Builders of automated cells need a robot arm that loads machines and packs boxes beside people, without a fence. They bolt it to a beam in their own equipment, fit their own tools and resell the whole, so its faces must be standard. Their technicians must be able to change worn or failed parts inside an axis with the arm still on its beam. The product is a six-axis collaborative arm, delivered on its mounting plate with a two-finger gripper.

It works in factory halls with dust and splashes. It must feel contact at the tool. When the supply fails it must stop and hold its load, and a trapped person must be able to push the dead arm away. A cabinet on the beam supplies the arm with power and a serial bus, and the gripper with a separate 24 V line.

This is a mid-priced product: cost counts, but after safety and accuracy. The maker is a robot builder with machining, sheet metal, welding, moulding, finishing and electronics assembly. Outside it has foundries, forges, heat treaters and the usual drive, bearing and connector suppliers.

| Item | Target or limit |
|---|---|
| Yearly volume | 4,000 |
| Payload, tooling included | 12.5 kg |
| Reach, shoulder axis to tool face | 1,300 mm |
| Travel | ±300° an axis; ±150° where the arm folds |
| Speed, every axis | at least 100°/s |
| Repeatability | ±0.1 mm |
| Force sensing at the tool | six components, to 150 N |
| Part width gripped | up to 75 mm |
| Mass with plate and gripper | at most 42 kg |
| Supply | 48 V DC, at most 615 W |
| Protection | IP54 |
| Beam | four M8 threads, 220 × 140 mm |
| Tool face | ISO 9409-1-50-4-M6 |

**Design reasoning**

**What the stretched arm asks**

The worst steady case is the arm held out level. The payload weighs 12.5 × 9.81 = 123 N, and at 1.3 m that is 160 N m at the shoulder before the arm's own weight. With estimated link masses I reach 278 N m at the shoulder, 136 at the elbow and 25 at a wrist. These three numbers size almost everything.

I split the reach into 612.7 mm of upper arm and 571.6 mm of forearm. With the tool pointing outward another 116.6 mm follows, so the tool face stands 1,301 mm from the shoulder axis.

The links lie side by side. If both lay in one plane, their 116 mm ends at the elbow would touch after about 100° of bend, short of the 150° asked. With the upper arm 176 mm and the forearm 39.3 mm beside the base axis, their centre lines are 136.7 mm apart and the tubes pass with 40 mm between them. The elbow then folds 165° each way, until the wrist meets the shoulder.

**Six joints in three sizes**

Planetary gears are cheaper, but 3 arcminutes of play at 1,300 mm is 1.1 mm at the tool. A motor without a gear would have to give 278 N m, where a 115 mm frameless motor gives 4.3. So each joint gets a strain wave gear of 101 to 1, with a crossed roller bearing and a frameless motor on a hollow shaft.

One joint size would save drawings. But the large motor and gear weigh 4.1 kg and the small ones 0.8. Three large wrists would hang 10 kg more near the end of the arm, or about 115 N m at the shoulder. I take three sizes:

| Joint | Motor, N m | Lasting, N m | Needed, N m | Peak, N m |
|---|---|---|---|---|
| Base, shoulder | 4.3 | 281 | 278 | 330 |
| Elbow | 1.9 | 140 | 136 | 150 |
| Wrists | 0.5 | 36 | 25 | 54 |

The elbow motor gives 1.9 × 101 = 192 N m before losses, so its gear must be at least 73 % efficient to last at 140. At 120°/s the large motors turn at 20 × 101 = 2,020 rpm and are wound for 2,100. The others run at 3,030 rpm for 180°/s.

**Holding a dead arm**

A common spring-applied brake needs a magnet strong enough to pull back its whole spring, here 286 N. I let a small catch drop between the arms of a spring-steel star on the motor shaft. The star is gripped between friction washers, so the solenoid only lifts the catch, with 3 N. The clutch slips at 0.35 × 286 N × 42 mm = 4.2 N m. With friction down to 0.3 and the setting 5 % low, that is still 345 N m at the joint, above the 278 needed. It also protects the gear when somebody forces the arm.

The price is a small drop before the catch finds an arm of the star. A quarter turn of the motor is 0.9° at the shoulder, up to 20 mm at full reach, and the elbow, whose star has three arms, can add 14 mm.

**Links and seams**

The upper arm is a 108 × 4 mm tube in 6061. A 60 × 4 tube would be strong enough, but the payload would bend it by about 2.4 mm at the tool instead of 0.4. The forearm is 85 × 3 mm. Both are extruded, and turned ends are welded on; the seams' teeth and radial threads are cut after welding, so weld distortion doesn't reach them.

Between two housings, axial flange screws would leave no room for a key. On the six larger seams, face teeth with 30° flanks carry torque and two half rings draw the flanges together, each pair with two M5 screws. One wide tooth sets the orientation. The four wrist seams carry less and have a spigot with eight radial M3 screws. A rubber ring covers every seam.

**Housings, lids and foot**

The arm needs 24,000 housings a year. Each is a barrel with a side port, and the cavity where they meet cannot be drawn by steel cores. High-pressure die casting can't take a sand core, and sand moulds would give rougher walls. So they are gravity die cast in A356 round a sand core, aged to T6 and machined at the seats. On the two larger sizes the wall behind a port's neck is 8 mm, because the whole link moment crosses it.

The housing rim slopes, highest above the port. On the large joint it falls to 127 mm at the back while the board lies at 132, so a technician reaches the board from the side. The lids are moulded in PC-ABS with 2 mm walls and sit on posts, with a foam seal squeezed from 3 to 2 mm.

The foot is a forged cup, 190 mm across, with four M8 bolts. The base wires are tied under its roof, where nobody could reach them with the foot on its plate. So its side has a 48 mm hatch, about 65 mm from the tie, closed by an M50 screw plug with an O-ring. A 12 mm plate, 260 × 200 mm, carries the hole pattern to the beam.

**Wires and boards**

Slip rings would allow endless turning, which nobody asks for, and they wear. Supply and bus run from board to board through cable tubes with 22, 16 and 9 mm bores, held on both sides of each joint. A full turn over 105 mm in a wrist shears a 0.05 mm strand by 0.025 × 2π / 105 = 0.15 %.

Each drive board has two processors that check each other, one reading the motor angle and the other the output angle. The gripper's cable runs outside in a conduit with three slack loops, so it can be changed without opening a joint.

**Tool end**

Motor current is too coarse for light contact, since gear friction hides it. A spider with four gauged spokes therefore carries the tool flange. The gripper, its coupling and the conduit clips are bought.

**Assembly and service**

Each joint is built and set on the bench: shaft and bearings, gear, brake, then board. The arm is assembled from the foot outward, with each harness led through the next port. The lids follow, then the gripper and its conduit. In service, the board, solenoid and brake wear parts lift out under the lid. Worn base wires are cut off their socket and drawn out through the hatch; their plugs pass the 22 mm tube, so they pass the hatch too. The new wires are put out through the socket's hole, soldered, turned in with the socket, drawn up the tube by a cord and tied through the hatch with long-nosed pliers.

Two telescopic props with padded forks and straps must come in the arm's box; they aren't in the model yet. One goes under the link beyond a joint before its catch is lifted out, and both go under the loose links before a seam is opened. Near the elbow, 0.6 m out, the loaded arm presses on a prop with 278 / 0.6 = 463 N, and each must bear 1 kN. The manual tells the builder to leave them a footing.

**Check against the brief**

- Payload: not shown with the tool face at 1,300 mm. Only 3 and 4 N m are left at shoulder and elbow, 1 to 3 % of an estimate, so the links must be weighed and the sums redone before release. Missed with the wrist set diagonally: the face then stands 50 mm further out, and 6 N m more use up that margin. Missed in the gripper's pads, which lie about 148 mm beyond the face. At full reach the shoulder would need some 296 N m there, the elbow 154 and a level wrist 1 about 40, so the load is limited to about 10 kg, gripper included. Does that suffice for the buyer, or must these joints get larger gears and motors, which weigh and cost more?
- Reach: met, 1,301 mm.
- Travel: met, ±360° and ±165°. At the corners of the range the conduit bends to an estimated 38 to 50 mm radius, where 94 is usual for lasting duty, so programs shouldn't dwell there. This stays open: wider loops or other places for the clips must be found.
- Speed: 120 and 180°/s, met with light loads. Missed when the shoulder lifts the full load at full reach: 615 W × 0.73 / 278 N m is 93°/s, before motor losses. May the supply exceed 615 W for such a lift, or will the buyer take it slower?
- Repeatability, force sensing and IP54: to be tested.
- Work without a fence: not shown. Force and pressure on a person who is hit or pinched, also in the 40 mm between the tubes, must be measured against ISO/TS 15066, and speeds set by that.
- Grip: met, 85 mm.
- Mass: 36.7 kg by estimate; to be weighed.
- Supply: met if the cabinet limits the current to 615 / 48 = 12.8 A. Full load and full speed therefore don't come together, and the controller must accelerate a loaded arm gently.
- Beam and tool face: met, with four 9 mm holes at 220 × 140 mm, and four M6 threads on a 50 mm circle round a 31.5 mm recess.
- Holding without power: met by calculation, after the small drop. At their weakest the clutches hold 345, 160 and 45 N m, against 284, 142 and 25 with the wrist diagonal. Stopping from full speed when the supply fails: to be tested.
- Pushing the dead arm away: missed by this sum. With high friction the shoulder resists with up to 727 N m, or 560 N at 1.3 m, and lifting the arm adds its weight: (727 + 278) / 1.3 = 773 N, which nobody trapped can push. A battery in the cabinet, with a button in reach, must lift the catches while the motors carry the arm and yield to the hand. How hard one must then push against the gears' friction is to be tested, and the case of a failed board or a broken supply wire has to be worked out.
- Service on the beam: met for board and solenoid. Brake parts lift out too, but new linings need the clutch shimmed to its slip torque again, which takes a torque bench; a way to measure it on the beam has to be worked out. Each of these jobs lifts out the catch, and then, as with a seam open, nothing holds the links beyond, so two props must come with the arm. Met for the base wires, through the hatch. Missed for gear, motor and the other wires: their seams have to be opened. Does the buyer accept that, with the foot on its beam? The wires in the joints are wear parts; at wrist 1 they flex on about 4 mm radius, where 6 is usual, so their coil there must get more room before release.
- Cost: not costed. Three joint sizes and bought gears will dominate it.

The model below still lacks the battery and the props; I won't release it before they are in and the case of a failed board or a broken supply wire is solved.

design.py (build123d, millimetres) builds the pieces and their assembly, and ends with product, the parts list, where each made piece names the folder of its shop programs. Its other words: bodies: what moves as one, the first standing still; joins: how the copies of a body hold; joints: a tree, each at 0 in the pose drawn; stops: copies that meet at the end of a range; loops: pins that close a linkage; couples: gears, screws, belts and cables; followers: pushed along until they touch; springs: their two ends; order: each copy with the way it comes from, and how far; show: about six seconds of the product at work; stands: false if it is held, hung or bolted down; mounted: what a wall, door or bench holds; carries: the load of its use; yearly: how many are made in a year; spec: the ratings, loads, sizes and flows of such a product; drives: what moves each axis; tools: tool points with their payload; harnesses: wires and cables with their ends, holds and runs, cut to length; tolerances: datums, sizes and fits that matter, by piece. Part 1 of 3:

FILE: design.py
"""Six-axis collaborative arm, 12.5 kg and 1300 mm, on its plate, with gripper and conduit."""

import math
from functools import cache
from types import SimpleNamespace

from build123d import *


SHOULDER_HEIGHT, UPPER_ARM, FOREARM = 180.7, 612.7, 571.6
UPPER_ARM_OFFSET, FOREARM_OFFSET, WRIST_OFFSET, WRIST_HEIGHT, TOOL_REACH = 176, 39.3, 174.2, 119.9, 116.6
FOOT_TURN, POSE = -16, (99, 162.5, -69, -119, -135, 22)
ELBOW_FOLD = 165  # the module turns 360 each way like the others, but the wrist meets the shoulder past this
ELBOW_RANGE = [-180 - POSE[2] + side * ELBOW_FOLD for side in (-1, 1)]

# Wave springs. The preload outweighs the gear's thrust of 207, 120 and 64 N. Each brake's clutch is shimmed on a torque bench, within 5 %,
# to slip at 4.2, 1.95 and 0.55 N m. Should its linings' friction fall from 0.35 to 0.3, it holds 345, 160 and 45 N m at the joint without any help
# from the gear's losses, where the loaded arm asks 278, 136 and 25. Should it rise to 0.4, a gear that is driven back at 70 % sees 727, 338 and 95 N m,
# and bears 841, 369 and 110 for a moment. A trapped person can't push the arm away before the catches are lifted.
CLUTCH_SPRING_H, LINING_FRICTION = 2, (0.3, 0.35, 0.4)


def wave(outer, width, strip, count, height, newtons):
    """A nest of wave washers, and its force at its working height."""
    return SimpleNamespace(outer=outer, width=width, strip=strip, count=count, height=height, newtons=newtons)


# Joint modules. z runs from the output seam toward the lid; the side port looks along +x.
LARGE = SimpleNamespace(
    name="Large", r=75.5, wall=4, port_z=87.5, end=7.3, back=6,
    top=178, crown=3, tilt=0, corner=12, rim_z=147, slope=15, post_r=64.5, posts=(30, 90, 150, 210, 270, 330),
    lip_r=61.5, bore_r=53, port_bore_r=48, port_wall=8, teeth=18, clamp_screw_r=68,  # clamped seam
    gear=32, gear_r=71, case_r=66, race_r=58, spline_r=55, flange_r=57.5, inner_r=50, pitch_r=40.6,  # gear
    seat_z=21, spline_w=15, race_w=23.4, brim=3.6, screw=5, screw_length=35, inner_screws=12,
    stator_r=57.5, stack=25, overhang=6.5, ledge=2.8, gap_r=43.5, rotor_r=36, slots=24, poles=28,  # motor
    journal_r=20, bearing_r=26, seal_r=23.5, nose_seal_r=24, hollow_r=14, tube_r=12.5,  # shaft
    flat_r=17, lock_angle=0, arms=4, arm_w=9, arm_root=8, catch_r=42, catch_angle=180, pole_pairs=64,  # brake and encoders
    heat_at=(45, 14), heat_r=9.5, heat_neck_r=6, lid_standoff=36, grommet=6, tie_r=36,
    preload=wave(49.5, 2.5, 0.8, 2, 2.5, 285), clutch=wave(46, 3.8, 0.6, 2, CLUTCH_SPRING_H, 286),
)
MEDIUM = SimpleNamespace(
    name="Medium", r=58, wall=3.5, port_z=70, end=7.3, back=6, port_x=68,
    top=141, crown=4, tilt=5.5, corner=11, rim_z=108, slope=22, post_r=48.5, posts=(45, 135, 225, 315),
    lip_r=45, bore_r=36.5, port_bore_r=33, port_wall=8, teeth=12, clamp_screw_r=50.5,  # clamped seam
    gear=25, gear_r=55, case_r=51, race_r=44.5, spline_r=42.5, flange_r=45, inner_r=38.5, pitch_r=31.8,  # gear
    seat_z=19, spline_w=12, race_w=18.7, brim=3.3, screw=4, screw_length=30, inner_screws=12,
    stator_r=42.5, stack=18, overhang=5.5, ledge=2.2, gap_r=31.5, rotor_r=25.5, slots=18, poles=20,  # motor
    journal_r=15, bearing_r=21, seal_r=18.5, nose_seal_r=17.5, hollow_r=10.5, tube_r=9.5,  # shaft
    flat_r=12.5, lock_angle=180, arms=3, arm_w=8.5, arm_root=8, catch_r=36.5, catch_angle=180, pole_pairs=64,  # brake and encoders
    heat_at=(38, 10.5), heat_r=7.5, heat_neck_r=4, lid_standoff=15, grommet=5, tie_r=23,
    preload=wave(39.5, 2.5, 0.65, 2, 1.9, 230), clutch=wave(36, 3.8, 0.4, 2, CLUTCH_SPRING_H, 174),
)
SMALL = SimpleNamespace(
    name="Small", r=43, wall=3, port_z=65, end=5.5, back=3.3,
    top=119, crown=2, tilt=0, corner=9, rim_z=96, slope=20, post_r=35, posts=(60, 180, 300),
    bore_r=31, port_bore_r=31, port_wall=4.2, teeth=0,  # screwed seam
    gear=17, gear_r=40, case_r=37, race_r=31.5, spline_r=30, flange_r=34, inner_r=27, pitch_r=21.6,  # gear
    seat_z=10, spline_w=7.5, race_w=16, brim=3, screw=3, screw_length=25, inner_screws=8,
    stator_r=30, stack=10, overhang=4.5, ledge=1.8, gap_r=21.5, rotor_r=16.5, slots=18, poles=20,  # motor
    journal_r=10, bearing_r=16, seal_r=14, nose_seal_r=13, hollow_r=7, tube_r=6,  # shaft
    flat_r=8, lock_angle=0, arms=4, arm_w=4.5, arm_root=3, catch_r=24, catch_angle=180, pole_pairs=32,  # brake and encoders
    heat_at=(25.5, 10), heat_r=6.5, heat_neck_r=4, lid_standoff=23, grommet=5, tie_r=17,
    preload=wave(29.5, 2.5, 0.5, 1, 1.5, 90), clutch=wave(26, 3.8, 0.25, 2, CLUTCH_SPRING_H, 72),
)
SIZES = (LARGE, MEDIUM, SMALL)
LARGE.port_x = UPPER_ARM_OFFSET - LARGE.port_z
SMALL.port_x = WRIST_HEIGHT - SMALL.port_z
LONG_PORT_X = WRIST_OFFSET - FOREARM_OFFSET - SMALL.port_z
ELBOW_LEG, ELBOW_WALL = UPPER_ARM_OFFSET - FOREARM_OFFSET - MEDIUM.port_z, 4

# Fits, on the radius, and threads
SLIP, PRESS, BOND, LEAD_IN, STOCK = 0.015, 0.02, 0.025, 0.5, 1
BEARING_FIT, DOWEL_FIT, SEAL_FIT = 0.004, 0.01, 0.1  # k5 journals; an undersize reamer; a seal's rubber case
PITCH = {3: 0.5, 4: 0.7, 5: 0.8, 6: 1, 8: 1.25}

# Lids
LID_WALL, LID_DRAFT, BEAD, BEAD_HEIGHT, BEAD_GAP, RECESS_W = 2, 2, 1.6, 3.8, 0.8, 7.5
GASKET, GASKET_ROOM, REBATE, LID_WASHER = 3, 2, 0.6, 0.5  # closed-cell EPDM, squeezed by a third

# Seams. z = 0 is the middle of the clamp or of the screws; the teeth or the spigot come from +z.
# The black flat ring lies between -back and end: 13 wide on the clamped seams, 8.5 on the wrists.
BAND, BAND_GAP, BAND_GRIP, BAND_LIP = 1.5, 0.3, 0.9, 0.4
WEAR_SPIGOT, WEAR_WALL, WEAR_PLAY, WEAR_GROOVE, CORD, CORD_ROOM = 5, 2.7, 0.15, (1.5, 3.5), 1.5, 1.15
FLANK, LIP, LIP_DEPTH, NECK_ROOT = 30, 2.25, 3, 1
TOOTH_ROOT, TOOTH_TIP, TOOTH_FLAT, CAVITY_FACE = 1.2, -0.8, 2, 1
KEY_TOOTH_FLAT, KEY_CAVITY_FLAT = 6, 5  # the wide tooth only clocks the seam: its flanks stand 0.25 clear
CLAMP_W, CLAMP_SPLIT, CLAMP_SEAT, CLAMP_POCKET, CLAMP_THREAD = 11, 4, 9, 9, 10
SPIGOT_R, SOCKET_FLOOR, SOCKET_RIM = 34, -4.5, 3.7
RADIAL_SCREWS, RADIAL_HEAD_R, RADIAL_HEAD = (27.5, 67.5, 112.5, 157.5, 202.5, 247.5, 292.5, 337.5), 41.3, 5.5  # ISO 14581 M3; one odd screw clocks the seam
NECK = LIP + LIP_DEPTH * math.tan(math.radians(FLANK))
CAVITY_FLOOR = TOOTH_TIP - TOOTH_FLAT / 2 * math.tan(math.radians(FLANK))

# Inside of every joint
RATIO, CASE_SCREWS, DECK, BEARING_W, BALL_R, SEAL_W, AIR_GAP = 101, 12, 4, 7, 1.8, 4, 0.6
FLANGE_T, SPLINE_PILOT, TUBE_WALL, PLATE_T, PLATE_SPIGOT, LEAD_NOTCH = 14.5, 2, 1.5, 4, 2, 12
TIE_FOOT, TIE_BRIDGE, TIE_SCREW, TIE_THREAD = 1.6, 3, 7, 5.5
BEARING_SHIM, BEARING_SHIM_W, END_FLOAT, STOP_W = 0.5, 3.25, 0.15, 1  # the shim is chosen from 0.2 to 0.9, in steps of 0.05, to give the motor shaft its end float

# Brake, board and encoders, as heights above the bearing plate
CLUTCH_Z, CLUTCH_W, WASHER_T, LINING_T, LINING_EDGE, CLUTCH_SHIM = 1.3, 4, 1.5, 0.5, 0.25, 0.5  # the shim is chosen from 0.1 to 1, in steps of 0.05
STAR_T, STAR_TIP, STAR_NOSE, STAR_FLANK = 1.2, 1.4, 2, 30
STAR_Z = CLUTCH_Z + WASHER_T + LINING_T
CLUTCH_SHIM_Z = STAR_Z + STAR_T + LINING_T + WASHER_T
CLUTCH_SPRING_Z = CLUTCH_SHIM_Z + CLUTCH_SHIM
NUT_Z = CLUTCH_SPRING_Z + CLUTCH_SPRING_H
SHAFT_END, NUT_FLOOR, NUT_PITCH, NUT_WALL, NUT_RELIEF, NUT_DISC, NUT_PILOT, NUT_LOCK_Z, NUT_LOCKS = 13.8, 14.4, 0.75, 4, 1.5, 2, 0.8, 11.3, 3
CATCH_R, CATCH_SHANK_R, CATCH_HEAD_R, CATCH_FOOT, CATCH_HEAD, CATCH_TOP, CATCH_STROKE = 2.5, 1.5, 7, -2.5, (5.8, 8), 13, 3
GUIDE_R, GUIDE_LENGTH, GUIDE_HEAD_R, GUIDE_HEAD = 4, 8, 5.5, 2.5  # DIN 172 A 5 x 8
BOARD_Z, BOARD_T, READER, READER_T, READER_GAP = 18, 1.6, 5, 1, 0.4  # both gaps are set to a gauge, within 0.1
BOARD_TOP = BOARD_Z + BOARD_T
POLE, TRACK_SPACING, MAGNET_T = 1.28, 3.6, 1  # the iC-MU's pole width, and from its master track in to its nonius track
MAGNET_Z = BOARD_Z - READER_T - READER_GAP - MAGNET_T
SOLENOID_R, SOLENOID_H, SOLENOID_EAR, SOLENOID_FLANGE, PLUNGER_R, CATCH_HOLE_R = 7.5, 16, 12, 2, 2.5, CATCH_HEAD_R + 0.15
# The spring gives 1.7 N held out and 1.2 N dropped; at full speed it throws the catch home between two arms, and 0.8 deep into the small star.
CATCH_SPRING = SimpleNamespace(wire=0.4, outer=6.6, coils=7, free=22.5, fitted=BOARD_TOP - CATCH_HEAD[1])
HEAT_PAD, HEAT_SPIGOT_R, HEAT_SPIGOT = 3, 2, 5
LARGE.plugs = {"motor": (45, 0), "port power": (47, -19), "port bus": (47, -32), "shaft power": (32.5, -35.5), "shaft bus": (16.5, -38.5), "brake": (-24.5, -38.5)}
MEDIUM.plugs = {"motor": (38, 0), "port power": (39, -11.5), "port bus": (39, -21), "shaft power": (21, -33), "shaft bus": (9, -38), "brake": (-22, -30)}
SMALL.plugs = {"motor": (25.5, 0), "port power": (27, -10.2), "port bus": (27, -18.3), "shaft power": (17, -21), "shaft bus": (7.5, -23), "brake": (-14, -22)}
TOOL_PLUGS = {"arm": (-20, 0), "socket": (0, -22), "gauges": (22, 0)}
WIRE_STANDOFF, WIRE_PLATE_T, GROMMET_WALL, BUSH_WALL = 10, 1.5, 1.5, 1
BUSH_PLAY, BUSH_JOURNAL_Z, TUBE_RAMP = 0.1, 16, 0.25  # the cable tube's turned journal; its play, on the radius, allows for the board's routed hole
OUTPUT_RING_Z, OUTPUT_RING_H, OUTPUT_HUB, SET_SCREW_Z, SET_SCREW_TURN = BOARD_TOP + READER_T + READER_GAP, 7.5, 4, 4, 125
SET_SCREW, CONE_POINT, CONE_SEAT_R, RING_TRAVEL = 5, 1.1, 1, 1
WIRE_PLATE_Z = BOARD_TOP + SOLENOID_FLANGE + WIRE_STANDOFF

for size in SIZES:
    size.race_z = size.seat_z + size.spline_w
    size.deck_z = size.race_z + size.race_w + size.brim
    size.thread = size.screw_length - size.race_w - size.brim + 2 * PITCH[size.screw]
    size.front_z = size.deck_z + DECK - BEARING_W
    size.seal_z = size.front_z - 1 - SEAL_W
    size.stack_z = size.deck_z + DECK + 1.5 + size.overhang
    size.sleeve_z = size.stack_z + size.stack + size.overhang + 1.5 + PLATE_SPIGOT
    size.plate_z = size.sleeve_z + PLATE_T
    size.preload_z = size.plate_z - 2 - size.preload.height
    size.rear_z = size.preload_z - BEARING_SHIM - BEARING_W
    size.plate_r = size.post_r + 4
    size.flat_x = size.stator_r + size.wall
    size.nose_z = size.seat_z - 1 - SEAL_W
    size.tube_z = size.seat_z - FLANGE_T + 1.5
    size.end_r = size.journal_r - 1
    size.wire_r = size.tube_r - TUBE_WALL
    size.track_r = size.pole_pairs * POLE / math.pi
    size.reader_r = size.track_r - TRACK_SPACING / 2
    size.encoder_r, size.magnet_bore_r = round(size.track_r + 2), round(size.track_r - 5)
    size.lid_seat_z = size.plate_z + BOARD_TOP + size.lid_standoff + LID_WALL
    size.case_start = size.posts[0] % 30

# Plate and foot
BASE_PLATE, BEAM_HOLES, BEAM_HEAD_R, PLATE_CORNER = (260, 200, 12), (220, 140), 7.5, 2
FOOT_H = SHOULDER_HEIGHT - LARGE.port_z
FOOT_R, FOOT_RIM, FOOT_BOLT_R, FOOT_BOLT_HOLE, POCKET_FLOOR, POCKET_R, POCKET_FLARE = 95, 21, 85, 8.5, 26, 8.5, 35
FOOT_COUNTERBORE, FOOT_BOLT_SEAT = 14, 19
FOOT_ROOM_R, FOOT_ROOF, FOOT_DRAFT, DOWEL_D, DOWEL_DEPTH = 76, 11, 5, 8, 10
FOOT_TIE_R, FOOT_TIE_TURN, SPOT_FACE, SPOT_DEPTH = 55.5, 45, 16, 1.5
FOOT_SEAL_R, FOOT_SEAL_DEPTH = 78, 1.15
BASE_SOCKET_Z, BASE_SOCKET_TURN, BASE_SOCKET_SEAT = 12, 90, 94
HATCH_D, HATCH_Z, HATCH_SEAT, HATCH_TILT, HATCH_SPOT_R, HATCH_HEAD_R, HATCH_THREAD = 50, 43.5, 82.5, 17.7, 28.5, 27.5, 9  # M50 x 1.5, square to the foot's cone and 5 deep in it

# Tubes
UPPER_R, UPPER_WALL, FORE_R, FORE_WALL = 54, 4, 42.5, 3
FLARE_LENGTH, FLARE_RIM, FLARE_CONE, COLLAR_LENGTH, COLLAR_CONE, WRIST_END_LENGTH = 42, 12, 30, 30, 17, 35
TUBE_SPIGOT, TUBE_SEAT, WRIST_END_BORE = 12, 0.5, 27
UPPER_SPAN, FORE_SPAN = UPPER_ARM - LARGE.port_x - MEDIUM.port_x, FOREARM - ELBOW_LEG - SMALL.port_x
UPPER_TUBE, FORE_TUBE = UPPER_SPAN - FLARE_LENGTH - COLLAR_LENGTH, FORE_SPAN - FLARE_LENGTH - WRIST_END_LENGTH

# Tool end, measured from the last seam. The face is ISO 9409-1-50-4-M6.
TOOL_FACE = SMALL.port_z - TOOL_REACH
TOOL_RIM_R, TOOL_RECESS_R, TOOL_RECESS, TOOL_BOLT_R, TOOL_THREAD, TOOL_PIN, TOOL_PIN_DEPTH = 31.5, 15.75, 6, 25, 10, 6, 6
TOOL_HOUSING_END, TOOL_DISC, TOOL_DISC_R, TOOL_SOCKET_Z, TOOL_SOCKET_TURN, TOOL_SOCKET_SEAT, TOOL_FLAT_W = -38, (-38.5, -44.5), 42, -11, 90, 41, 11
TOOL_ROOM_R, TOOL_WEB, TOOL_WEB_R, TOOL_BOARD_Z, TOOL_BOARD_R, TOOL_BOARD_SCREW_R, WIRE_HOLE_R = 32, (-21, -17), 21, -16.2, 31, 27, 4.5
SPIDER_Z, SPIDER_R, SPIDER_RIM_R, SPIDER_SCREW_R, SPIDER_THREAD, SPOKE_W, SPOKE_ROOT = (-29.5, -22), 40, 31.5, 36, 8, 5, 2.2
LEAF_R, LEAF_T, LEAF_SLOT, GAUGE_SPAN, FOIL_T = 30, 1, (21.5, 2.5), (21.2, 27), 0.3
HUB_Z, HUB_R, HUB_SCREW_R, HUB_SINK, TOOL_SEAL_Z, TOOL_SEAL_R = -34, 18, 13, 2, (-36.6, -34.6), 38.85
HUB_DOWEL, HUB_DOWEL_HOLE, HUB_DOWEL_DEPTH = 6, 6.05, 6.2  # clocks the flange, and carries the peak torque that friction doesn't

# Tooling, measured from the tool face. The bracket's arm is given along and across its own direction.
BRACKET_T, BRACKET_R, COUPLING_R, COUPLING_H, GRIPPER_BOLT_R, LAMP_Z = 4, 37.5, 37.5, 19, 31.5, 13
BRACKET_TURN, BRACKET_ARM = 230, [(20, -30), (42, -29), (84, -22), (62, 3), (20, 3)]
CONDUIT_BORE, CONDUIT_R = 20, 13.5
SLEEVE_R, SLEEVE_NOSE_R, SLEEVE_BARREL, SLEEVE_LENGTH, SLEEVE_CORD_R = 19.5, 15, 14, 36, 3  # the conduit's end collar, from its mouth
SLEEVE_AT, SLEEVE_TURN, SLEEVE_TILT = (95, 14, 14), -54, 15  # its mouth looks outward, so that the conduit can wind either way
SLEEVE_SEAT, SLEEVE_FOOT, SLEEVE_THREAD, SLEEVE_SCREW_AT = 29, (14, 26, 9), 5, (39, 48)
UPPER_STRAPS, FORE_STRAPS, STRAP_W, STRAP_T, HOLDER_RISE = ((138, 83), (420, 125)), ((68, 15), (390, 83)), 22, 2, 28  # along the tube, and round it
UPPER_SWIVEL, FORE_SWIVEL, WRIST_SWIVEL = 40, 24, 88  # the clips at the two ends of the elbow loop, and where the wrist loop starts

# Gripper, as x and z from the coupling. Each finger is a five-bar linkage: knuckle and bar outside, link inside, and the carrier of the fingertip on both.
GRIPPER_Z = BRACKET_T + COUPLING_H
LINK_PIVOT, KNUCKLE_PIVOT, BAR_PIVOT, LINK_SWING = (12.5, 56.5), (31, 50), (63, 50), (37, 43)
LEVER_R, PIN_R, PIN_PLAY, STOP_PLAY, SIDE_PLAY, CURL = 5.5, 2.5, 0.03, 0.02, 0.2, 25
KNUCKLE_W, BAR_W, PALM_W, LINK_W, TIP_W = 14, 24, 26, 37, 22
PALM_Z, TIP_SEAT, FINGER_TIP, GRIP, PAD_T = 40, 105, 144, 85, 2
WHEEL_R, WORM_R, WORM_HALF, WORM_RATIO = 9, 4, 33, 40
FINGER_SPRING = SimpleNamespace(wire=0.8, r=3.1, width=4, leg=14)


# Frames
def port(s, reach=None):
    """The seam of a module's side port."""
    return Pos(reach or s.port_x, 0, s.port_z) * Rot(0, 90, 0)


def turn(angle):
    return Rot(0, 0, angle)


def up(z):
    return Pos(0, 0, z)


def polar(r, angle):
    return r * math.cos(math.radians(angle)), r * math.sin(math.radians(angle))


def circle(r, count, start=0):
    return [polar(r, start + 360 * k / count) for k in range(count)]


def post_spots(s):
    return [polar(s.post_r, angle) for angle in s.posts]


def catch_frame(s):
    return turn(s.catch_angle) * Pos(s.catch_r, 0, s.plate_z)


def ear_spots(s):
    return [tuple((catch_frame(s) * Pos(0, side * SOLENOID_EAR)).position)[:2] for side in (-1, 1)]


def tie_place(s):
    """Under the output flange, where the wires that come through the joint are tied down."""
    return Pos(0, -s.tie_r, s.seat_z - FLANGE_T) * FLIP


def foot_tie_place():
    """On a spot face under the foot's roof, where the wires that come through the base are tied down."""
    return turn(FOOT_TIE_TURN + 90) * Pos(0, -FOOT_TIE_R, SPOT_DEPTH - LARGE.back - FOOT_ROOF) * FLIP


def foot_hatch():
    """In the foot's side, above a dowel, where the base wires and their tie can be reached."""
    return radial(HATCH_SEAT, 0, HATCH_Z - FOOT_H) * Rot(0, -HATCH_TILT, 0)


def radial(r, angle, z=0):
    """A place on a cylinder, with its z pointing outward."""
    return turn(angle) * Pos(r, 0, z) * Rot(0, 90, 0)


def joint(name, s, housing, output, links, speed, reach=None):
    return SimpleNamespace(name=name, size=s, housing=housing, output=output, housing_link=links[0], output_link=links[1], speed=speed, port=housing * port(s, reach))


FLIP = Rot(180, 0, 0)
PLATE = turn(FOOT_TURN)
FOOT = PLATE * up(BASE_PLATE[2] + FOOT_H)
ELBOW_PORT = Pos(ELBOW_LEG, 0, -ELBOW_LEG) * Rot(0, 90, 0)
J1 = joint("base", LARGE, FOOT * turn(POSE[0]), FOOT, ("shoulder link", "foot"), 120)
J2 = joint("shoulder", LARGE, J1.port * turn(POSE[1]), J1.port, ("upper arm", "shoulder link"), 120)
ELBOW_HOUSING = J2.port * up(UPPER_SPAN) * FLIP * port(MEDIUM).inverse()
J3 = joint("elbow", MEDIUM, ELBOW_HOUSING, ELBOW_HOUSING * turn(POSE[2]), ("upper arm", "forearm"), 180)
FORE = J3.output * ELBOW_PORT
WRIST_1 = FORE * up(FORE_SPAN) * Rot(0, 180, 0) * port(SMALL).inverse()
J4 = joint("wrist 1", SMALL, WRIST_1, WRIST_1 * turn(POSE[3]), ("forearm", "wrist 1 link"), 180)
WRIST_2 = J4.output * port(SMALL, LONG_PORT_X).inverse()
J5 = joint("wrist 2", SMALL, WRIST_2, WRIST_2 * turn(POSE[4]), ("wrist 1 link", "wrist 2 link"), 180, LONG_PORT_X)
WRIST_3 = J5.output * port(SMALL).inverse()
J6 = joint("wrist 3", SMALL, WRIST_3, WRIST_3 * turn(POSE[5]), ("wrist 2 link", "tool link"), 180)
JOINTS = (J1, J2, J3, J4, J5, J6)
TOOL = J6.output * up(TOOL_FACE) * FLIP
GRIPPER, BRACKET = TOOL * up(GRIPPER_Z), TOOL * turn(BRACKET_TURN)
SLEEVE_BASE = Pos(*SLEEVE_AT[:2]) * turn(SLEEVE_TURN)
SLEEVE = SLEEVE_BASE * up(SLEEVE_AT[2]) * Rot(90 - SLEEVE_TILT, 0, 0)
SLEEVE_SCREWS = [tuple((SLEEVE_BASE * Pos(0, -y)).position)[:2] for y in SLEEVE_SCREW_AT]
LARGE.seams, MEDIUM.seams, SMALL.seams = (FOOT, J1.port, J2.port), (J3.port, J3.output, FORE), (J4.port, J4.output, J5.output, J6.output)


# Sketches and cutters that many pieces share
def section(points, plane=Plane.XZ):
    """A closed outline through (r, z); a third number is a chamfer, or a fillet if negative."""
    with BuildSketch(plane) as sketch:
        Polygon(*[p[:2] for p in points], align=None)
        for r, z, edge in (p for p in points if len(p) > 2):
            corner = sketch.vertices().sort_by_distance((r, z))[0]
            chamfer(corner, edge) if edge > 0 else fillet(corner, -edge)
    return sketch.sketch


def band(inner, outer, low, high, edge=0):
    """The section of a plain ring."""
    return section([(r, z, edge) if edge and r else (r, z) for r, z in ((inner, low), (outer, low), (outer, high), (inner, high))])


def drill_depth(d, thread):
    return thread + 1.5 * PITCH[d] + 0.1


@cache
def tapped(d, thread):
    """A blind tapped hole from z = 0 downward, with the drill's run-out."""
    core, deep = (d - PITCH[d]) / 2, drill_depth(d, thread)
    with BuildPart() as hole:
        revolve(section([(0, 0), (0, -deep - core * math.tan(math.radians(20))), (core, -deep), (core, -thread), (d / 2, -thread), (d / 2, 0)]), Axis.Z)
    return hole.part


def reamed(d, depth):
    """A blind reamed hole from z = 0 downward, with the drill's run-out."""
    core = round(d - 0.2, 1) / 2
    with BuildPart() as hole:
        revolve(section([(0, 0), (0, -depth - 0.6 - core * math.tan(math.radians(20))), (core, -depth - 0.6), (core, -depth), (d / 2, -depth), (d / 2, 0)]), Axis.Z)
    return hole.part


def at(spots, z, way=Location()):
    return [Pos(x, y, z) * way for x, y in spots]


def wedges(s, tip, flats):
    """The radial prisms of a face toothing, with 30 degree flanks; the first is wider and clocks the seam."""
    spread = (TOOTH_ROOT + 0.2 - tip) / math.tan(math.radians(FLANK))
    with BuildPart() as prisms:
        for k in range(s.teeth):
            half = flats[k > 0] / 2
            points = [(-half - spread, TOOTH_ROOT + 0.2), *dict.fromkeys([(-half, tip), (half, tip)]), (half + spread, TOOTH_ROOT + 0.2)]
            extrude(turn(360 * k / s.teeth) * section(points, Plane.YZ.offset(s.port_bore_r - 2)), s.lip_r - s.port_bore_r + 3, dir=(*polar(1, 360 * k / s.teeth), 0))
    return prisms.part


def teeth(s):
    with BuildPart() as ring:
        revolve(band(s.bore_r, s.lip_r, TOOTH_TIP - 1, TOOTH_ROOT), Axis.Z)
        add(wedges(s, TOOTH_TIP, (KEY_TOOTH_FLAT, TOOTH_FLAT)), mode=Mode.INTERSECT)
    return ring.part


def cavities(s):
    return wedges(s, CAVITY_FLOOR, (KEY_CAVITY_FLAT, 0))


def toothed_lip(s):
    """From the bore round the lip of a toothed flange to the top of its neck."""
    return [(s.bore_r, TOOTH_ROOT), (s.lip_r, TOOTH_ROOT), (s.lip_r, LIP), (s.lip_r - LIP_DEPTH, NECK), (s.lip_r - LIP_DEPTH, s.back)]


def cavity_lip(s, bore):
    """From the foot of the neck round the lip of a flange with cavities to its bore."""
    return [(s.lip_r - LIP_DEPTH, -s.back, -NECK_ROOT), (s.lip_r - LIP_DEPTH, -NECK, -NECK_ROOT), (s.lip_r, -LIP), (s.lip_r, CAVITY_FACE), (bore, CAVITY_FACE)]


def socket_rim():
    """From under the flat ring round the rim of a screwed seam to the shoulder in its bore."""
    r = SMALL.r - BAND
    return [(r, -SMALL.back), (r, SOCKET_RIM), (SPIGOT_R + LEAD_IN, SOCKET_RIM), (SPIGOT_R, SOCKET_RIM - LEAD_IN), (SPIGOT_R, SOCKET_FLOOR)]


def countersinks():
    with BuildPart() as holes:
        with Locations([radial(RADIAL_HEAD_R, angle) for angle in RADIAL_SCREWS]):
            add(revolve(section([(0, 1.2), (0, -9), (1.6, -9), (1.6, 1.6 - RADIAL_HEAD / 2), (RADIAL_HEAD / 2 + 1.2, 1.2)]), Axis.Z, mode=Mode.PRIVATE))
    return holes.part


def port_neck(s, stock):
    """The section of a casting's port, in its seam's frame: as cast, or as turned."""
    root, bore = (-s.back if s.teeth or stock else SOCKET_FLOOR) - 1, s.port_bore_r
    if not stock:
        lip = [(s.lip_r, -s.back), *cavity_lip(s, bore)] if s.teeth else [*socket_rim(), (bore, SOCKET_FLOOR)]
        return section([(bore, root), (lip[0][0], root), *lip])
    inner, outer, face = (bore, s.lip_r, CAVITY_FACE) if s.teeth else (SPIGOT_R - stock, s.r - BAND, SOCKET_RIM)
    shoulder = [(inner, stock - s.back), (bore, stock - s.back)] * (not s.teeth)
    wall = [(s.r - 0.5, stock - s.back), (outer + stock, stock - s.back)] * bool(s.teeth)
    return section([(bore, root), (s.r - 0.5, root), *wall, (outer + stock, face + stock), (inner, face + stock), *shoulder])


# Housings
def rim_plane(s, lift=0):
    """The sloping face that the lid stands on."""
    return Plane((0, 0, s.rim_z + lift), x_dir=(polar(1, s.slope)[0], 0, polar(1, s.slope)[1]), z_dir=(-polar(1, s.slope)[1], 0, polar(1, s.slope)[0]))


def port_blend(radius, reach, height, crotch=2.5, spreads=(0.45, 0.6)):
    """The side port, blended into a barrel of its own size: tight in the crotches, wide on the flanks."""
    r, rings, count = radius - 0.3, [], 48
    ring = lambda points: Wire(Edge.make_spline(points, periodic=True, parameters=list(range(count + 1))))
    for t in (k / 6 for k in range(7)):
        points = []
        for c, s in circle(1, count):
            meet = math.sqrt(radius**2 - (r * s) ** 2 + (0.2 * radius * s**4) ** 2)
            start, corner = Vector(reach, r * s, height + r * c), Vector(meet, r * s, height + r * c)
            end = corner + Vector(-0.3 - 0.15 * radius * s**16, -0.3 * s, c * (crotch + radius * spreads[c < 0] * s**2))
            points.append(start * (1 - t) ** 2 + corner * 2 * t * (1 - t) + end * t**2)
        rings.append(ring(points))
    root = ring([Vector(-5, 0.8 * p.Y, p.Z) for p in points])
    return Solid(Shell([Face(rings[0]), *Shell.make_loft(rings).faces(), *Shell.make_loft([rings[-1], root], ruled=True).faces(), Face(root)])).fix()


def housing_skin(s, reach, stock=0):
    with BuildPart() as skin:
        with BuildSketch(Plane.XY.offset(s.end - stock).rotated((0, 0, 180))):
            Circle(s.r)
        extrude(amount=s.top)
        add(port_blend(s.r, reach - s.back, s.port_z))
        split(bisect_by=rim_plane(s), keep=Keep.BOTTOM)
        add(port(s, reach) * revolve(port_neck(s, stock), Axis.Z, mode=Mode.PRIVATE))
    return skin.part


def housing_frame(s):
    """Gear wall, deck, bearing hub, motor sleeve and ribs, as cast"""
    sleeve, floor, hub, low = s.stator_r + s.wall, s.deck_z + DECK, s.bearing_r + 2.5, s.seal_z - 2.5
    with BuildPart() as frame:
        revolve(section([
            (s.gear_r - STOCK, -20), (s.r - 0.1, -20), (s.r - 0.1, floor + 1), (sleeve, floor + 1, -2), (sleeve, s.sleeve_z + STOCK),
            (s.stator_r - STOCK, s.sleeve_z + STOCK), (s.stator_r - STOCK, s.stack_z + STOCK), (s.stator_r - s.ledge + 0.5, s.stack_z + STOCK),
            (s.stator_r - s.ledge + 0.5, floor, -1.5), (s.bearing_r - STOCK, floor), (s.bearing_r - STOCK, s.front_z + STOCK), (s.seal_r - STOCK, s.front_z + STOCK),
            (s.seal_r - STOCK, s.seal_z + STOCK), (s.journal_r + 1.5, s.seal_z + STOCK), (s.journal_r + 1.5, low), (s.seal_r + 2.5, low, -2), (s.seal_r + 2.5, s.front_z - 3.5), (hub, s.front_z - 0.5),
            (hub, s.deck_z + 0.5, -1.5), (s.race_r - 2, s.deck_z + 0.5), (s.race_r - 0.5, s.deck_z - STOCK), (s.gear_r - STOCK, s.deck_z - STOCK)]), Axis.Z)
        with BuildSketch(Plane.XY.offset(floor)):
            with PolarLocations((s.stator_r + 1 + s.r - 0.8) / 2, CASE_SCREWS, s.case_start):
                Rectangle(s.r - 0.8 - s.stator_r - 1, 2 * s.screw + 0.5)
        extrude(amount=drill_depth(s.screw, s.thread) + 3 - DECK)
        with BuildSketch(Plane.XY.offset(floor)):
            with Locations([turn(angle) * Pos(s.stator_r + 0.5, 0) for angle in s.posts]):
                Rectangle(s.r - 1.5 - s.stator_r - 0.5, 7, align=(Align.MIN, Align.CENTER))
        extrude(amount=s.sleeve_z + STOCK - floor)
        with Locations((s.stator_r, 0, s.sleeve_z)):
            Box(16, LEAD_NOTCH, 2 * (s.overhang + 3), mode=Mode.SUBTRACT)
    return frame.part


def housing_room(s, reach):
    """What the sand core fills"""
    ring_wall, barrel = reach - s.back - s.port_wall, s.r - s.wall  # the wall behind a neck carries the link's whole moment, with 60 MPa in the neck's root
    with BuildPart() as room:
        add(port_blend(barrel, max(ring_wall, barrel + 2), s.port_z))
        if ring_wall < barrel:
            split(bisect_by=Plane.YZ.offset(ring_wall), keep=Keep.BOTTOM)
        with BuildSketch(Plane.XY.offset(s.end - 3).rotated((0, 0, 180))):
            Circle(barrel)
        extrude(amount=s.top)
        split(bisect_by=rim_plane(s, 3), keep=Keep.BOTTOM)
        with BuildSketch(Plane(port(s, reach)).offset(-s.back - s.port_wall - 0.5)):
            Circle(s.port_bore_r)
        extrude(amount=s.port_wall + 15)
        add(housing_frame(s), mode=Mode.SUBTRACT)
    return room.part


def gear_seat(s):
    return [(s.gear_r + LEAD_IN, s.end), (s.gear_r, s.end + LEAD_IN), (s.gear_r, s.deck_z), (s.race_r - 2, s.deck_z)]


def stator_seat(s):
    r = s.stator_r + BOND
    return [(s.plate_r + 0.3, s.sleeve_z + 3), (s.plate_r + 0.3, s.sleeve_z), (r + LEAD_IN, s.sleeve_z), (r, s.sleeve_z - LEAD_IN), (r, s.stack_z), (r - 4, s.stack_z)]


def bearing_seat(s):
    top = s.deck_z + DECK
    return [(s.bearing_r + 2 * LEAD_IN, top + LEAD_IN), (s.bearing_r, top - LEAD_IN), (s.bearing_r, s.front_z), (s.seal_r + LEAD_IN, s.front_z),
            (s.seal_r, s.front_z - LEAD_IN), (s.seal_r, s.seal_z), (s.journal_r + 0.5, s.seal_z)]


def make_housing(s, reach=None):
    reach = reach or s.port_x
    with BuildPart() as housing:
        add(housing_skin(s, reach))
        add(housing_room(s, reach), mode=Mode.SUBTRACT)
        for seat in (gear_seat(s), stator_seat(s), bearing_seat(s)):
            revolve(section([*seat, (seat[-1][0], seat[0][1])]), Axis.Z, mode=Mode.SUBTRACT)
        with Locations(at(circle(s.case_r, CASE_SCREWS, s.case_start), s.deck_z, FLIP)):
            add(tapped(s.screw, s.thread), mode=Mode.SUBTRACT)
        with Locations(at(post_spots(s), s.sleeve_z)):
            add(tapped(3, 7), mode=Mode.SUBTRACT)
        with Locations(port(s, reach)):
            for cutter in [cavities(s)] if s.teeth else [plain_ring(0, SPIGOT_R, SOCKET_FLOOR, 0), countersinks()]:
                add(cutter, mode=Mode.SUBTRACT)
    return housing.part


def lid_dome(s, inset=0):
    """A drafted skirt under a crowned top, which on the elbow falls away from the port."""
    low = s.rim_z - s.r * math.tan(math.radians(s.slope)) - 4
    edge = (s.r - inset - (s.top - low) * math.tan(math.radians(LID_DRAFT)), s.top - s.crown - inset)
    with BuildPart() as dome:
        with BuildSketch(Plane.XZ) as sketch:
            with BuildLine():
                Polyline((0, s.top - inset), (0, low), (s.r - inset, low), edge)
                TangentArc((0, s.top - inset), edge, tangent=(1, 0))
            make_face()
            fillet(sketch.vertices().sort_by_distance(edge)[0], s.corner - inset)
        revolve(axis=Axis.Z)
    shear = Matrix([[1, 0, 0, 0], [0, 1, 0, 0], [math.tan(math.radians(s.tilt)), 0, 1, 0]])
    return dome.part.solid().transform_geometry(shear) if s.tilt else dome.part


def lid_recesses(s, grow=0):
    with BuildPart() as recesses:
        with BuildSketch(Plane.XY.offset(s.lid_seat_z - grow)):
            with Locations([turn(angle) * Pos(s.post_r + 7, 0) for angle in s.posts]):
                SlotCenterToCenter(14, RECESS_W + 2 * grow)
        extrude(amount=14, taper=-3)
    return recesses.part


def lid_skin(s):
    with BuildPart() as skin:
        add(lid_dome(s))
        split(bisect_by=rim_plane(s, BEAD_GAP + 0.5))
        add(lid_recesses(s), mode=Mode.SUBTRACT)
        for lift, r in ((0, s.r + BEAD), (BEAD_HEIGHT - 0.8, s.r + BEAD - 0.03), (BEAD_HEIGHT, s.r + BEAD - 0.8), (BEAD_HEIGHT + 0.4, s.r - 6)):
            with BuildSketch(rim_plane(s, BEAD_GAP + lift)):
                Ellipse(r / math.cos(math.radians(s.slope)), r)
        loft(ruled=True)
    return skin.part


def lid_room(s):
    with BuildPart() as room:
        add(lid_dome(s, LID_WALL))
        add(lid_recesses(s, LID_WALL), mode=Mode.SUBTRACT)
        with BuildSketch(rim_plane(s)):  # the gasket's rebate
            Ellipse((s.r + REBATE) / math.cos(math.radians(s.slope)), s.r + REBATE)
        extrude(amount=GASKET_ROOM / math.cos(math.radians(s.slope)), dir=(0, 0, 1))
    return room.part


def make_lid(s):
    with BuildPart() as lid:
        add(lid_skin(s))
        add(lid_room(s), mode=Mode.SUBTRACT)
        with Locations(at(post_spots(s), s.lid_seat_z)):
            Hole(1.8, LID_WALL)
    return lid.part


def make_gasket(s):
    with BuildPart() as gasket:
        with BuildSketch():
            for r, mode in ((s.r + 0.1, Mode.ADD), (s.r - s.wall, Mode.SUBTRACT)):
                Ellipse(r / math.cos(math.radians(s.slope)), r, mode=mode)
        extrude(amount=GASKET)
    return gasket.part


def elbow_bend(r):
    with BuildPart() as bend:
        with BuildSketch(Plane.XY.offset(-MEDIUM.back)):
            Circle(r)
        revolve(axis=Axis((ELBOW_LEG - MEDIUM.back, 0, -MEDIUM.back), (0, -1, 0)), revolution_arc=90)
    return bend.part


def elbow_skin(stock=0):
    with BuildPart() as skin:
        add(elbow_bend(MEDIUM.r))
        with Locations(Location(), ELBOW_PORT):
            add(revolve(port_neck(MEDIUM, stock), Axis.Z, mode=Mode.PRIVATE))
    return skin.part


def elbow_room():
    with BuildPart() as room:
        add(elbow_bend(MEDIUM.r - ELBOW_WALL))
        for end in (Plane.XY, Plane(ELBOW_PORT)):
            split(bisect_by=end.offset(-MEDIUM.back - MEDIUM.port_wall), keep=Keep.BOTTOM)
        for end in (Plane.XY, Plane(ELBOW_PORT)):
            with BuildSketch(end.offset(-MEDIUM.back - MEDIUM.port_wall - 1)):
                Circle(MEDIUM.port_bore_r)
            extrude(amount=MEDIUM.port_wall + 15)
    return room.part


def make_elbow_piece():
    with BuildPart() as elbow:
        add(elbow_skin())
        add(elbow_room(), mode=Mode.SUBTRACT)
        with Locations(Location(), ELBOW_PORT):
            add(cavities(MEDIUM), mode=Mode.SUBTRACT)
    return elbow.part


# Plate, foot and tubes
def make_base_plate():
    length, width, height = BASE_PLATE
    with BuildPart() as plate:
        with BuildSketch():
            RectangleRounded(length, width, PLATE_CORNER)
        extrude(amount=height)
        with Locations(up(height)), GridLocations(*BEAM_HOLES, 2, 2):
            CounterBoreHole(4.5, BEAM_HEAD_R, 6)
        chamfer(plate.edges().group_by(Axis.Z)[-1], LEAD_IN)
        with Locations(at(circle(FOOT_BOLT_R, 4, 45), height)):  # M8
            Hole(4)
        with Locations(at(circle(FOOT_BOLT_R, 2), height)):
            Hole(DOWEL_D / 2 - DOWEL_FIT)
    return plate.part


def bolt_pocket():
    """The V that opens outward from a foot bolt."""
    apex = FOOT_BOLT_R - POCKET_R / math.sin(math.radians(POCKET_FLARE))
    x, y = polar(45, POCKET_FLARE)
    return section([(apex, 0, -POCKET_R), (apex + x, -y), (apex + x, y)], Plane.XY.offset(POCKET_FLOOR - FOOT_H))


def foot_room():
    roof = -LARGE.back - FOOT_ROOF
    return [(LARGE.bore_r, roof), (FOOT_ROOM_R - (roof + FOOT_H) * math.tan(math.radians(FOOT_DRAFT)), roof, -8), (FOOT_ROOM_R, -FOOT_H)]


def foot_section():
    seal_z = FOOT_SEAL_DEPTH - FOOT_H
    rebate = [(FOOT_ROOM_R - FOOT_SEAL_DEPTH * math.tan(math.radians(FOOT_DRAFT)), seal_z), (FOOT_SEAL_R, seal_z), (FOOT_SEAL_R, -FOOT_H)]
    return section([(FOOT_R, -FOOT_H, LEAD_IN), (FOOT_R, FOOT_RIM - FOOT_H, -10), (LARGE.r, -11, -10), (LARGE.r, -LARGE.back), *cavity_lip(LARGE, LARGE.bore_r), *foot_room()[:2], *rebate])


def make_foot():
    with BuildPart() as foot:
        revolve(foot_section(), Axis.Z)
        with PolarLocations(0, 4, 45):
            add(extrude(bolt_pocket(), FOOT_H, mode=Mode.PRIVATE), mode=Mode.SUBTRACT)
        with Locations(at(circle(FOOT_BOLT_R, 4, 45), POCKET_FLOOR - FOOT_H)):
            CounterBoreHole(FOOT_BOLT_HOLE / 2, FOOT_COUNTERBORE / 2, POCKET_FLOOR - FOOT_BOLT_SEAT)
        add(Pos(FOOT_BOLT_R, 0, -FOOT_H) * FLIP * reamed(DOWEL_D + 2 * SLIP, DOWEL_DEPTH), mode=Mode.SUBTRACT)  # dowel hole and slot
        with BuildSketch(Plane.XY.offset(-FOOT_H)):
            with Locations((-FOOT_BOLT_R, 0)):
                SlotCenterToCenter(2, DOWEL_D + 2 * SLIP)
        extrude(amount=DOWEL_DEPTH, mode=Mode.SUBTRACT)
        with Locations(radial(BASE_SOCKET_SEAT, BASE_SOCKET_TURN, BASE_SOCKET_Z - FOOT_H)):  # flat and M16 x 1.5 for the socket
            Box(40, 40, 5, align=(Align.CENTER, Align.CENTER, Align.MIN), mode=Mode.SUBTRACT)
            Hole(8, 25)
        with Locations(foot_tie_place() * Pos(0, TIE_SCREW / 2)):  # spot face and M3 for the tie mount
            Cylinder(SPOT_FACE / 2, FOOT_ROOF, align=(Align.CENTER, Align.CENTER, Align.MIN), mode=Mode.SUBTRACT)
        add(foot_tie_place() * Pos(0, TIE_SCREW) * tapped(3, TIE_THREAD), mode=Mode.SUBTRACT)
        with Locations(foot_hatch()):  # spot face and M50 x 1.5 for the hatch plug
            Cylinder(HATCH_SPOT_R, 20, align=(Align.CENTER, Align.CENTER, Align.MIN), mode=Mode.SUBTRACT)
            Hole(HATCH_D / 2, 25)
        add(cavities(LARGE), mode=Mode.SUBTRACT)
    return foot.part


def tube_spigot(r, wall, length):
    """From the butt with the tube round the spigot that centres it and backs the weld."""
    spigot = r - wall + TUBE_SEAT - 3 * SLIP
    return [(r, length), (spigot, length), (spigot, length + TUBE_SPIGOT, LEAD_IN), (r - wall - 3, length + TUBE_SPIGOT, LEAD_IN)]


def tube_end(s, r, wall, cone, length):
    room = [(r - wall - 3, 24), (s.bore_r, 12)] * (r - wall - 3 != s.bore_r)
    with BuildPart() as end:
        revolve(section([*toothed_lip(s), (s.r - BAND, s.back), (s.r - BAND, s.end), (s.r, s.end, 0.3), (s.r, FLARE_RIM, -3), (r, cone, -10), *tube_spigot(r, wall, length), *room]), Axis.Z)
        add(teeth(s))
    return end.part


def make_shoulder_flare():
    return tube_end(LARGE, UPPER_R, UPPER_WALL, FLARE_CONE, FLARE_LENGTH)


def make_elbow_collar():
    return tube_end(MEDIUM, UPPER_R, UPPER_WALL, COLLAR_CONE, COLLAR_LENGTH)


def make_forearm_flare():
    return tube_end(MEDIUM, FORE_R, FORE_WALL, FLARE_CONE, FLARE_LENGTH)


def make_wrist_spigot():
    r, s = SPIGOT_R - SLIP, SMALL
    with BuildPart() as end:
        revolve(section([(WRIST_END_BORE, SOCKET_FLOOR, LEAD_IN), (r, SOCKET_FLOOR, LEAD_IN), (r, SOCKET_RIM + BAND_GAP), (s.r - BAND, SOCKET_RIM + BAND_GAP), (s.r - BAND, s.end),
                         (FORE_R, s.end), *tube_spigot(FORE_R, FORE_WALL, WRIST_END_LENGTH), (FORE_R - FORE_WALL - 3, 15), (WRIST_END_BORE, 6)]), Axis.Z)
        with Locations([radial(SPIGOT_R, angle) for angle in RADIAL_SCREWS]):
            Hole(1.5, 9)
    return end.part


def plain_ring(inner, outer, low, high, edge=0):
    with BuildPart() as ring:
        revolve(band(inner, outer, low, high, edge), Axis.Z)
    return ring.part


def arm_tube(r, wall, length):
    bore, seat, deep = r - wall, r - wall + TUBE_SEAT, TUBE_SPIGOT + 1
    end = [(r, 0), (seat, 0, LEAD_IN), (seat, deep), (bore, deep + 2)]  # bored for the spigot
    with BuildPart() as tube:
        revolve(section([*end, *[(x, length - z, *edge) for x, z, *edge in end[::-1]]]), Axis.Z)
    return tube.part


def make_upper_arm_tube():
    return arm_tube(UPPER_R, UPPER_WALL, UPPER_TUBE)


def make_forearm_tube():
    return arm_tube(FORE_R, FORE_WALL, FORE_TUBE)

# Seams
def clamp_section(s):
    inner, floor, slope = s.lip_r - LIP_DEPTH + 0.5, s.lip_r + 0.7, math.tan(math.radians(FLANK))
    groove = [(inner, NECK - 0.5 * slope), (floor, LIP - 0.7 * slope)]
    return section([(inner, -CLAMP_W / 2), (s.r - BAND, -CLAMP_W / 2, LEAD_IN), (s.r - BAND, CLAMP_W / 2, LEAD_IN), (inner, CLAMP_W / 2), *groove, *[(r, -z) for r, z in groove[::-1]]])


def make_clamp_half(s):
    with BuildPart() as half:
        revolve(clamp_section(s).rotate(Axis.Z, 180), Axis.Z)
        split(bisect_by=Plane.YZ.offset(CLAMP_SPLIT / 2))
        with Locations(Pos(CLAMP_SEAT, s.clamp_screw_r) * Rot(0, 90, 0)):
            Hole(2.75)
        with BuildSketch(Plane.YZ.offset(CLAMP_SEAT)), Locations((s.clamp_screw_r + 5, 0)):
            SlotCenterToCenter(10, CLAMP_POCKET)
        extrude(amount=s.r, mode=Mode.SUBTRACT)
        add(Pos(CLAMP_SPLIT / 2, -s.clamp_screw_r) * Rot(0, -90, 0) * tapped(5, CLAMP_THREAD), mode=Mode.SUBTRACT)
    return half.part


def make_flat_ring(s):
    """Stretched 1.8 onto its seat and pushed against the casting's wall; its lip is stretched 2.6."""
    inner, low, high = s.r - BAND - BAND_GRIP, -s.back - BAND_GAP, s.end - BAND_GAP
    with BuildPart() as ring:
        revolve(section([(inner, low, 0.3), (s.r, low, 0.3), (s.r, high, 0.3), (inner - BAND_LIP, high, 0.3), (inner - BAND_LIP, high - 0.8), (inner, high - 1.6)]), Axis.Z)
    return ring.part


def wear_groove(s):
    spigot, floor, (low, high) = s.gear_r - WEAR_PLAY, s.gear_r - CORD_ROOM, WEAR_GROOVE
    return [(spigot, s.end + low), (floor, s.end + low), (floor, s.end + high), (spigot, s.end + high)]


def make_wear_ring(s):
    """An O-ring holds and seals it in the casting, warm or cold."""
    inner, low, spigot, top = s.gear_r - WEAR_WALL, (CLAMP_W / 2 if s.teeth else SOCKET_RIM) + BAND_GAP, s.gear_r - WEAR_PLAY, s.end + WEAR_SPIGOT
    with BuildPart() as ring:
        revolve(section([(inner, low), (s.r - BAND, low), (s.r - BAND, s.end), (spigot, s.end), *wear_groove(s), (spigot, top, 0.4), (inner, top)]), Axis.Z)
    return ring.part


# Made pieces inside a joint
def output_section(s, blank=False):
    """The turned outline; the blank still has the ring that the teeth are milled from."""
    under, top, tube_top = s.seat_z - FLANGE_T, s.seat_z + SPLINE_PILOT, s.nose_z - 1
    lip = [(r, TOOTH_TIP if blank and z == TOOTH_ROOT else z) for r, z in toothed_lip(s)] if s.teeth else []
    outside = [(s.bore_r, under), *lip] if s.teeth else [(SPIGOT_R - SLIP, under, LEAD_IN)]
    rim = s.flange_r if s.teeth else SPIGOT_R - SLIP
    step = [(rim, s.back)] * (rim != outside[-1][0])
    return section([(s.wire_r, under, LEAD_IN), *outside, *step, (rim, top, LEAD_IN), (s.spline_r + SLIP, top, LEAD_IN), (s.spline_r + SLIP, s.seat_z),
                    (s.pitch_r + 1.5, s.seat_z), (s.pitch_r + 0.5, s.seat_z - 1), (s.nose_seal_r, s.seat_z - 1, LEAD_IN), (s.nose_seal_r, s.nose_z), (s.end_r + 1.5, s.nose_z),
                    (s.end_r + 1.5, tube_top), (s.tube_r - 0.25, tube_top, 0.3), (s.tube_r - 0.25, s.tube_z), (s.wire_r, s.tube_z)])


def make_output_flange(s):
    with BuildPart() as flange:
        revolve(output_section(s), Axis.Z)
        with Locations(at(circle(s.inner_r, s.inner_screws), s.seat_z)):
            add(tapped(s.screw, s.thread), mode=Mode.SUBTRACT)
        add(tie_place(s) * Pos(0, TIE_SCREW) * tapped(3, TIE_THREAD), mode=Mode.SUBTRACT)
        if s.teeth:
            add(teeth(s))
        else:
            with Locations([radial(SPIGOT_R, angle) for angle in RADIAL_SCREWS]):
                add(tapped(3, 6), mode=Mode.SUBTRACT)
    return flange.part


def make_cable_tube(s):
    seat, shoulder, top = s.tube_r - 0.25, s.plate_z + OUTPUT_RING_Z - RING_TRAVEL, s.plate_z + OUTPUT_RING_Z + OUTPUT_RING_H
    journal, journal_z = s.tube_r - BUSH_PLAY, s.plate_z + BUSH_JOURNAL_Z
    with BuildPart() as tube:
        revolve(section([(s.wire_r, s.tube_z, 0.4), (seat + PRESS, s.tube_z, LEAD_IN), (seat + PRESS, s.nose_z), (s.tube_r, s.nose_z + TUBE_RAMP), (s.tube_r, journal_z - TUBE_RAMP),
                         (journal, journal_z), (journal, shoulder - TUBE_RAMP), (seat - SLIP, shoulder), (seat - SLIP, top, 0.3), (s.wire_r, top, 0.4)]), Axis.Z)
        with BuildSketch(Plane(radial(s.tube_r, 0, s.plate_z + OUTPUT_RING_Z + SET_SCREW_Z))):  # takes the point of the encoder ring's set screw
            SlotCenterToCenter(2 * RING_TRAVEL, 2 * CONE_SEAT_R)
        extrude(amount=-2 * TUBE_WALL, mode=Mode.SUBTRACT)
    return tube.part


def make_motor_shaft(s):
    nose, cam, shoulder, top = s.nose_z - 0.3, s.journal_r - 0.5 + PRESS, s.journal_r + 1.5, s.plate_z + SHAFT_END
    journal, rotor, stack_top = s.journal_r + BEARING_FIT, s.rotor_r - BOND, s.stack_z + s.stack
    with BuildPart() as shaft:
        revolve(section([
            (s.hollow_r, nose, 0.3), (s.end_r, nose, LEAD_IN), (s.end_r, s.seat_z - 0.5), (cam, s.seat_z + 0.5), (cam, s.race_z), (journal, s.race_z),
            (journal, s.front_z + BEARING_W), (shoulder, s.front_z + BEARING_W), (shoulder, s.stack_z - 2, -1), (s.rotor_r + 1, s.stack_z - 2, 0.3), (s.rotor_r + 1, s.stack_z),
            (rotor, s.stack_z), (rotor, stack_top - 1, LEAD_IN), (shoulder, stack_top - 1, -1), (shoulder, s.rear_z), (journal, s.rear_z),
            (journal, s.plate_z + CLUTCH_Z), (s.end_r, s.plate_z + CLUTCH_Z), (s.end_r, top, LEAD_IN), (s.hollow_r, top, 0.3)]), Axis.Z)
        with Locations(up(s.plate_z + CLUTCH_Z)), PolarLocations(s.flat_r, 2):  # two flats drive the friction washers and take the nut's set screw
            Box(5, 2 * s.end_r, SHAFT_END, align=(Align.MIN, Align.CENTER, Align.MIN), mode=Mode.SUBTRACT)
    return shaft.part


def make_bearing_plate(s):
    """Should a collision thrust the motor shaft against its springs, the rear bearing's shim meets a shoulder before the encoder ring meets its reader."""
    under, spigot = s.sleeve_z - PLATE_SPIGOT, s.stator_r + BOND - SLIP
    pocket, stop = s.bearing_r - STOP_W, s.preload_z + END_FLOAT
    with BuildPart() as plate:
        revolve(section([(s.journal_r + 2.5, s.plate_z), (s.journal_r + 2.5, s.plate_z - 2), (pocket, s.plate_z - 2), (pocket, stop, 0.2), (s.bearing_r, stop),
                         (s.bearing_r, s.rear_z, LEAD_IN), (s.bearing_r + 3, s.rear_z, LEAD_IN),
                         (s.bearing_r + 3, under, -1), (spigot, under, LEAD_IN), (spigot, s.sleeve_z), (s.plate_r, s.sleeve_z, 0.3), (s.plate_r, s.plate_z, 0.3)]), Axis.Z)
        split(bisect_by=Plane.YZ.offset(s.flat_x), keep=Keep.BOTTOM)
        with Locations(at(post_spots(s), s.plate_z)):
            Hole(1.7)
        with Locations(at(ear_spots(s), s.plate_z)):  # M3
            Hole(1.5)
        with Locations(catch_frame(s)):
            Hole(GUIDE_R)
        with Locations((*s.heat_at, s.plate_z)):
            Hole(HEAT_SPIGOT_R)
    return plate.part


def make_heat_post(s):
    """Leads the bridge's heat from a gap pad into the bearing plate, at 2 to 4 K a watt; its neck clears the star."""
    spigot, top = HEAT_SPIGOT_R + DOWEL_FIT, BOARD_Z - HEAT_PAD
    with BuildPart() as post:
        revolve(section([(0, -HEAT_SPIGOT), (spigot, -HEAT_SPIGOT, 0.3), (spigot, 0), (s.heat_neck_r, 0), (s.heat_neck_r, CLUTCH_SPRING_Z),
                         (s.heat_r, CLUTCH_SPRING_Z + s.heat_r - s.heat_neck_r), (s.heat_r, top), (0, top)]), Axis.Z)
    return post.part


def make_brake_star(s):
    """A narrow ring with tapered arms, which spring. Should the catch drop at full speed, the star's own 0.13 J bend the struck arm by 0.4 mm,
    with 1.2 kN and 1230 MPa, in a strip that yields at 1500; from then on the clutch slips. The catch's head meets a flat flank."""
    ring, tip = s.end_r + CLUTCH_W, s.catch_r - CATCH_R - 0.5
    side = [(math.sqrt(ring**2 - s.arm_w**2 / 4), s.arm_w / 2), (tip - STAR_NOSE, STAR_TIP / 2 + STAR_NOSE * math.tan(math.radians(STAR_FLANK))), (tip, STAR_TIP / 2)]
    with BuildPart() as star:
        with BuildSketch() as outline:
            with PolarLocations(0, s.arms, s.catch_angle + 180 / s.arms):
                Polygon(*[(x, -y) for x, y in side], *side[::-1], align=None)
            Circle(ring)
            corners = [v for v in outline.vertices() if abs(v.Y) > 0.1]
            fillet([v for v in corners if math.hypot(v.X, v.Y) < ring + 0.1], s.arm_root)
            fillet([v for v in outline.vertices() if math.hypot(v.X, v.Y) > tip - 0.1], 0.6)
            Circle(s.end_r + 0.1, mode=Mode.SUBTRACT)
        extrude(amount=STAR_T)
    return star.part


def make_friction_washer(s):
    with BuildPart() as washer:
        with BuildSketch(mode=Mode.PRIVATE) as bore:
            Circle(s.end_r + 0.1)
            Rectangle(2 * s.flat_r + 0.15, s.r, mode=Mode.INTERSECT)
        with BuildSketch():
            Circle(s.end_r + CLUTCH_W)
            add(bore.sketch, mode=Mode.SUBTRACT)
        extrude(amount=WASHER_T)
    return washer.part


def nut_relief(s):
    low = NUT_FLOOR - NUT_RELIEF
    return [(s.end_r, NUT_FLOOR), (s.end_r + 0.2, NUT_FLOOR), (s.end_r + 0.2, low), (s.end_r, low)]


def nut_locks(s):
    return [radial(s.end_r + NUT_WALL, s.lock_angle + 360 * k / NUT_LOCKS, NUT_LOCK_Z) for k in range(NUT_LOCKS)]


def make_clutch_nut(s):
    """It carries the motor encoder ring, and is turned with a pin spanner until the ring lies at its gauge depth under the board's standoffs.
    Every sixth of a turn, or 0.125 mm, one of its three M3 holes faces a flat of the shaft, and a set screw locks it there."""
    hub, disc, pilot, top = s.end_r + NUT_WALL, MAGNET_Z - NUT_DISC, s.magnet_bore_r - BOND, MAGNET_Z + NUT_PILOT
    with BuildPart() as nut:
        revolve(section([(s.end_r, NUT_Z), (hub, NUT_Z, 0.3), (hub, disc, -0.5), (s.encoder_r, disc, 0.3), (s.encoder_r, MAGNET_Z), (pilot, MAGNET_Z), (pilot, top, 0.2),
                         (s.hollow_r, top), (s.hollow_r, NUT_FLOOR), *nut_relief(s)[1:]]), Axis.Z)
        with Locations(nut_locks(s)):
            Hole(1.5, NUT_WALL + 1)
    return nut.part


def make_brake_catch():
    stem, shank = CATCH_R - 0.03, CATCH_SHANK_R + 0.01
    with BuildPart() as catch:
        revolve(section([(0, CATCH_FOOT), (stem, CATCH_FOOT, 0.3), (stem, CATCH_HEAD[0], -0.5), (CATCH_HEAD_R, CATCH_HEAD[0], 0.2), (CATCH_HEAD_R, CATCH_HEAD[1], 0.2),
                         (shank, CATCH_HEAD[1], -0.5), (shank, CATCH_TOP, 0.3), (0, CATCH_TOP)]), Axis.Z)
    return catch.part


def make_catch_spring():
    return plain_ring(CATCH_SPRING.outer / 2 - CATCH_SPRING.wire, CATCH_SPRING.outer / 2, 0, CATCH_SPRING.fitted)


def make_wire_plate(s):
    with BuildPart() as plate:
        with BuildSketch() as outline:
            Circle(s.encoder_r + 2)
            with Locations(turn(s.catch_angle) * Pos((s.catch_r + 5) / 2, 0)):
                Rectangle(s.catch_r + 5, 2 * SOLENOID_EAR + 8)
            with Locations(turn(s.catch_angle) * Pos(s.catch_r + 5, 0)):
                SlotCenterToCenter(10, 2 * SOLENOID_R + 1, mode=Mode.SUBTRACT)
            fillet([v for v in outline.vertices() if abs(v.Y) > SOLENOID_EAR or v.X < -s.catch_r - 1], 2)
            Circle(s.grommet / 2, mode=Mode.SUBTRACT)
            Rectangle(s.grommet - 2 * GROMMET_WALL, s.r, align=(Align.CENTER, Align.MIN), mode=Mode.SUBTRACT)  # lets the wires in from the side
            with Locations(ear_spots(s)):
                Circle(1.7, mode=Mode.SUBTRACT)
        extrude(amount=WIRE_PLATE_T)
    return plate.part
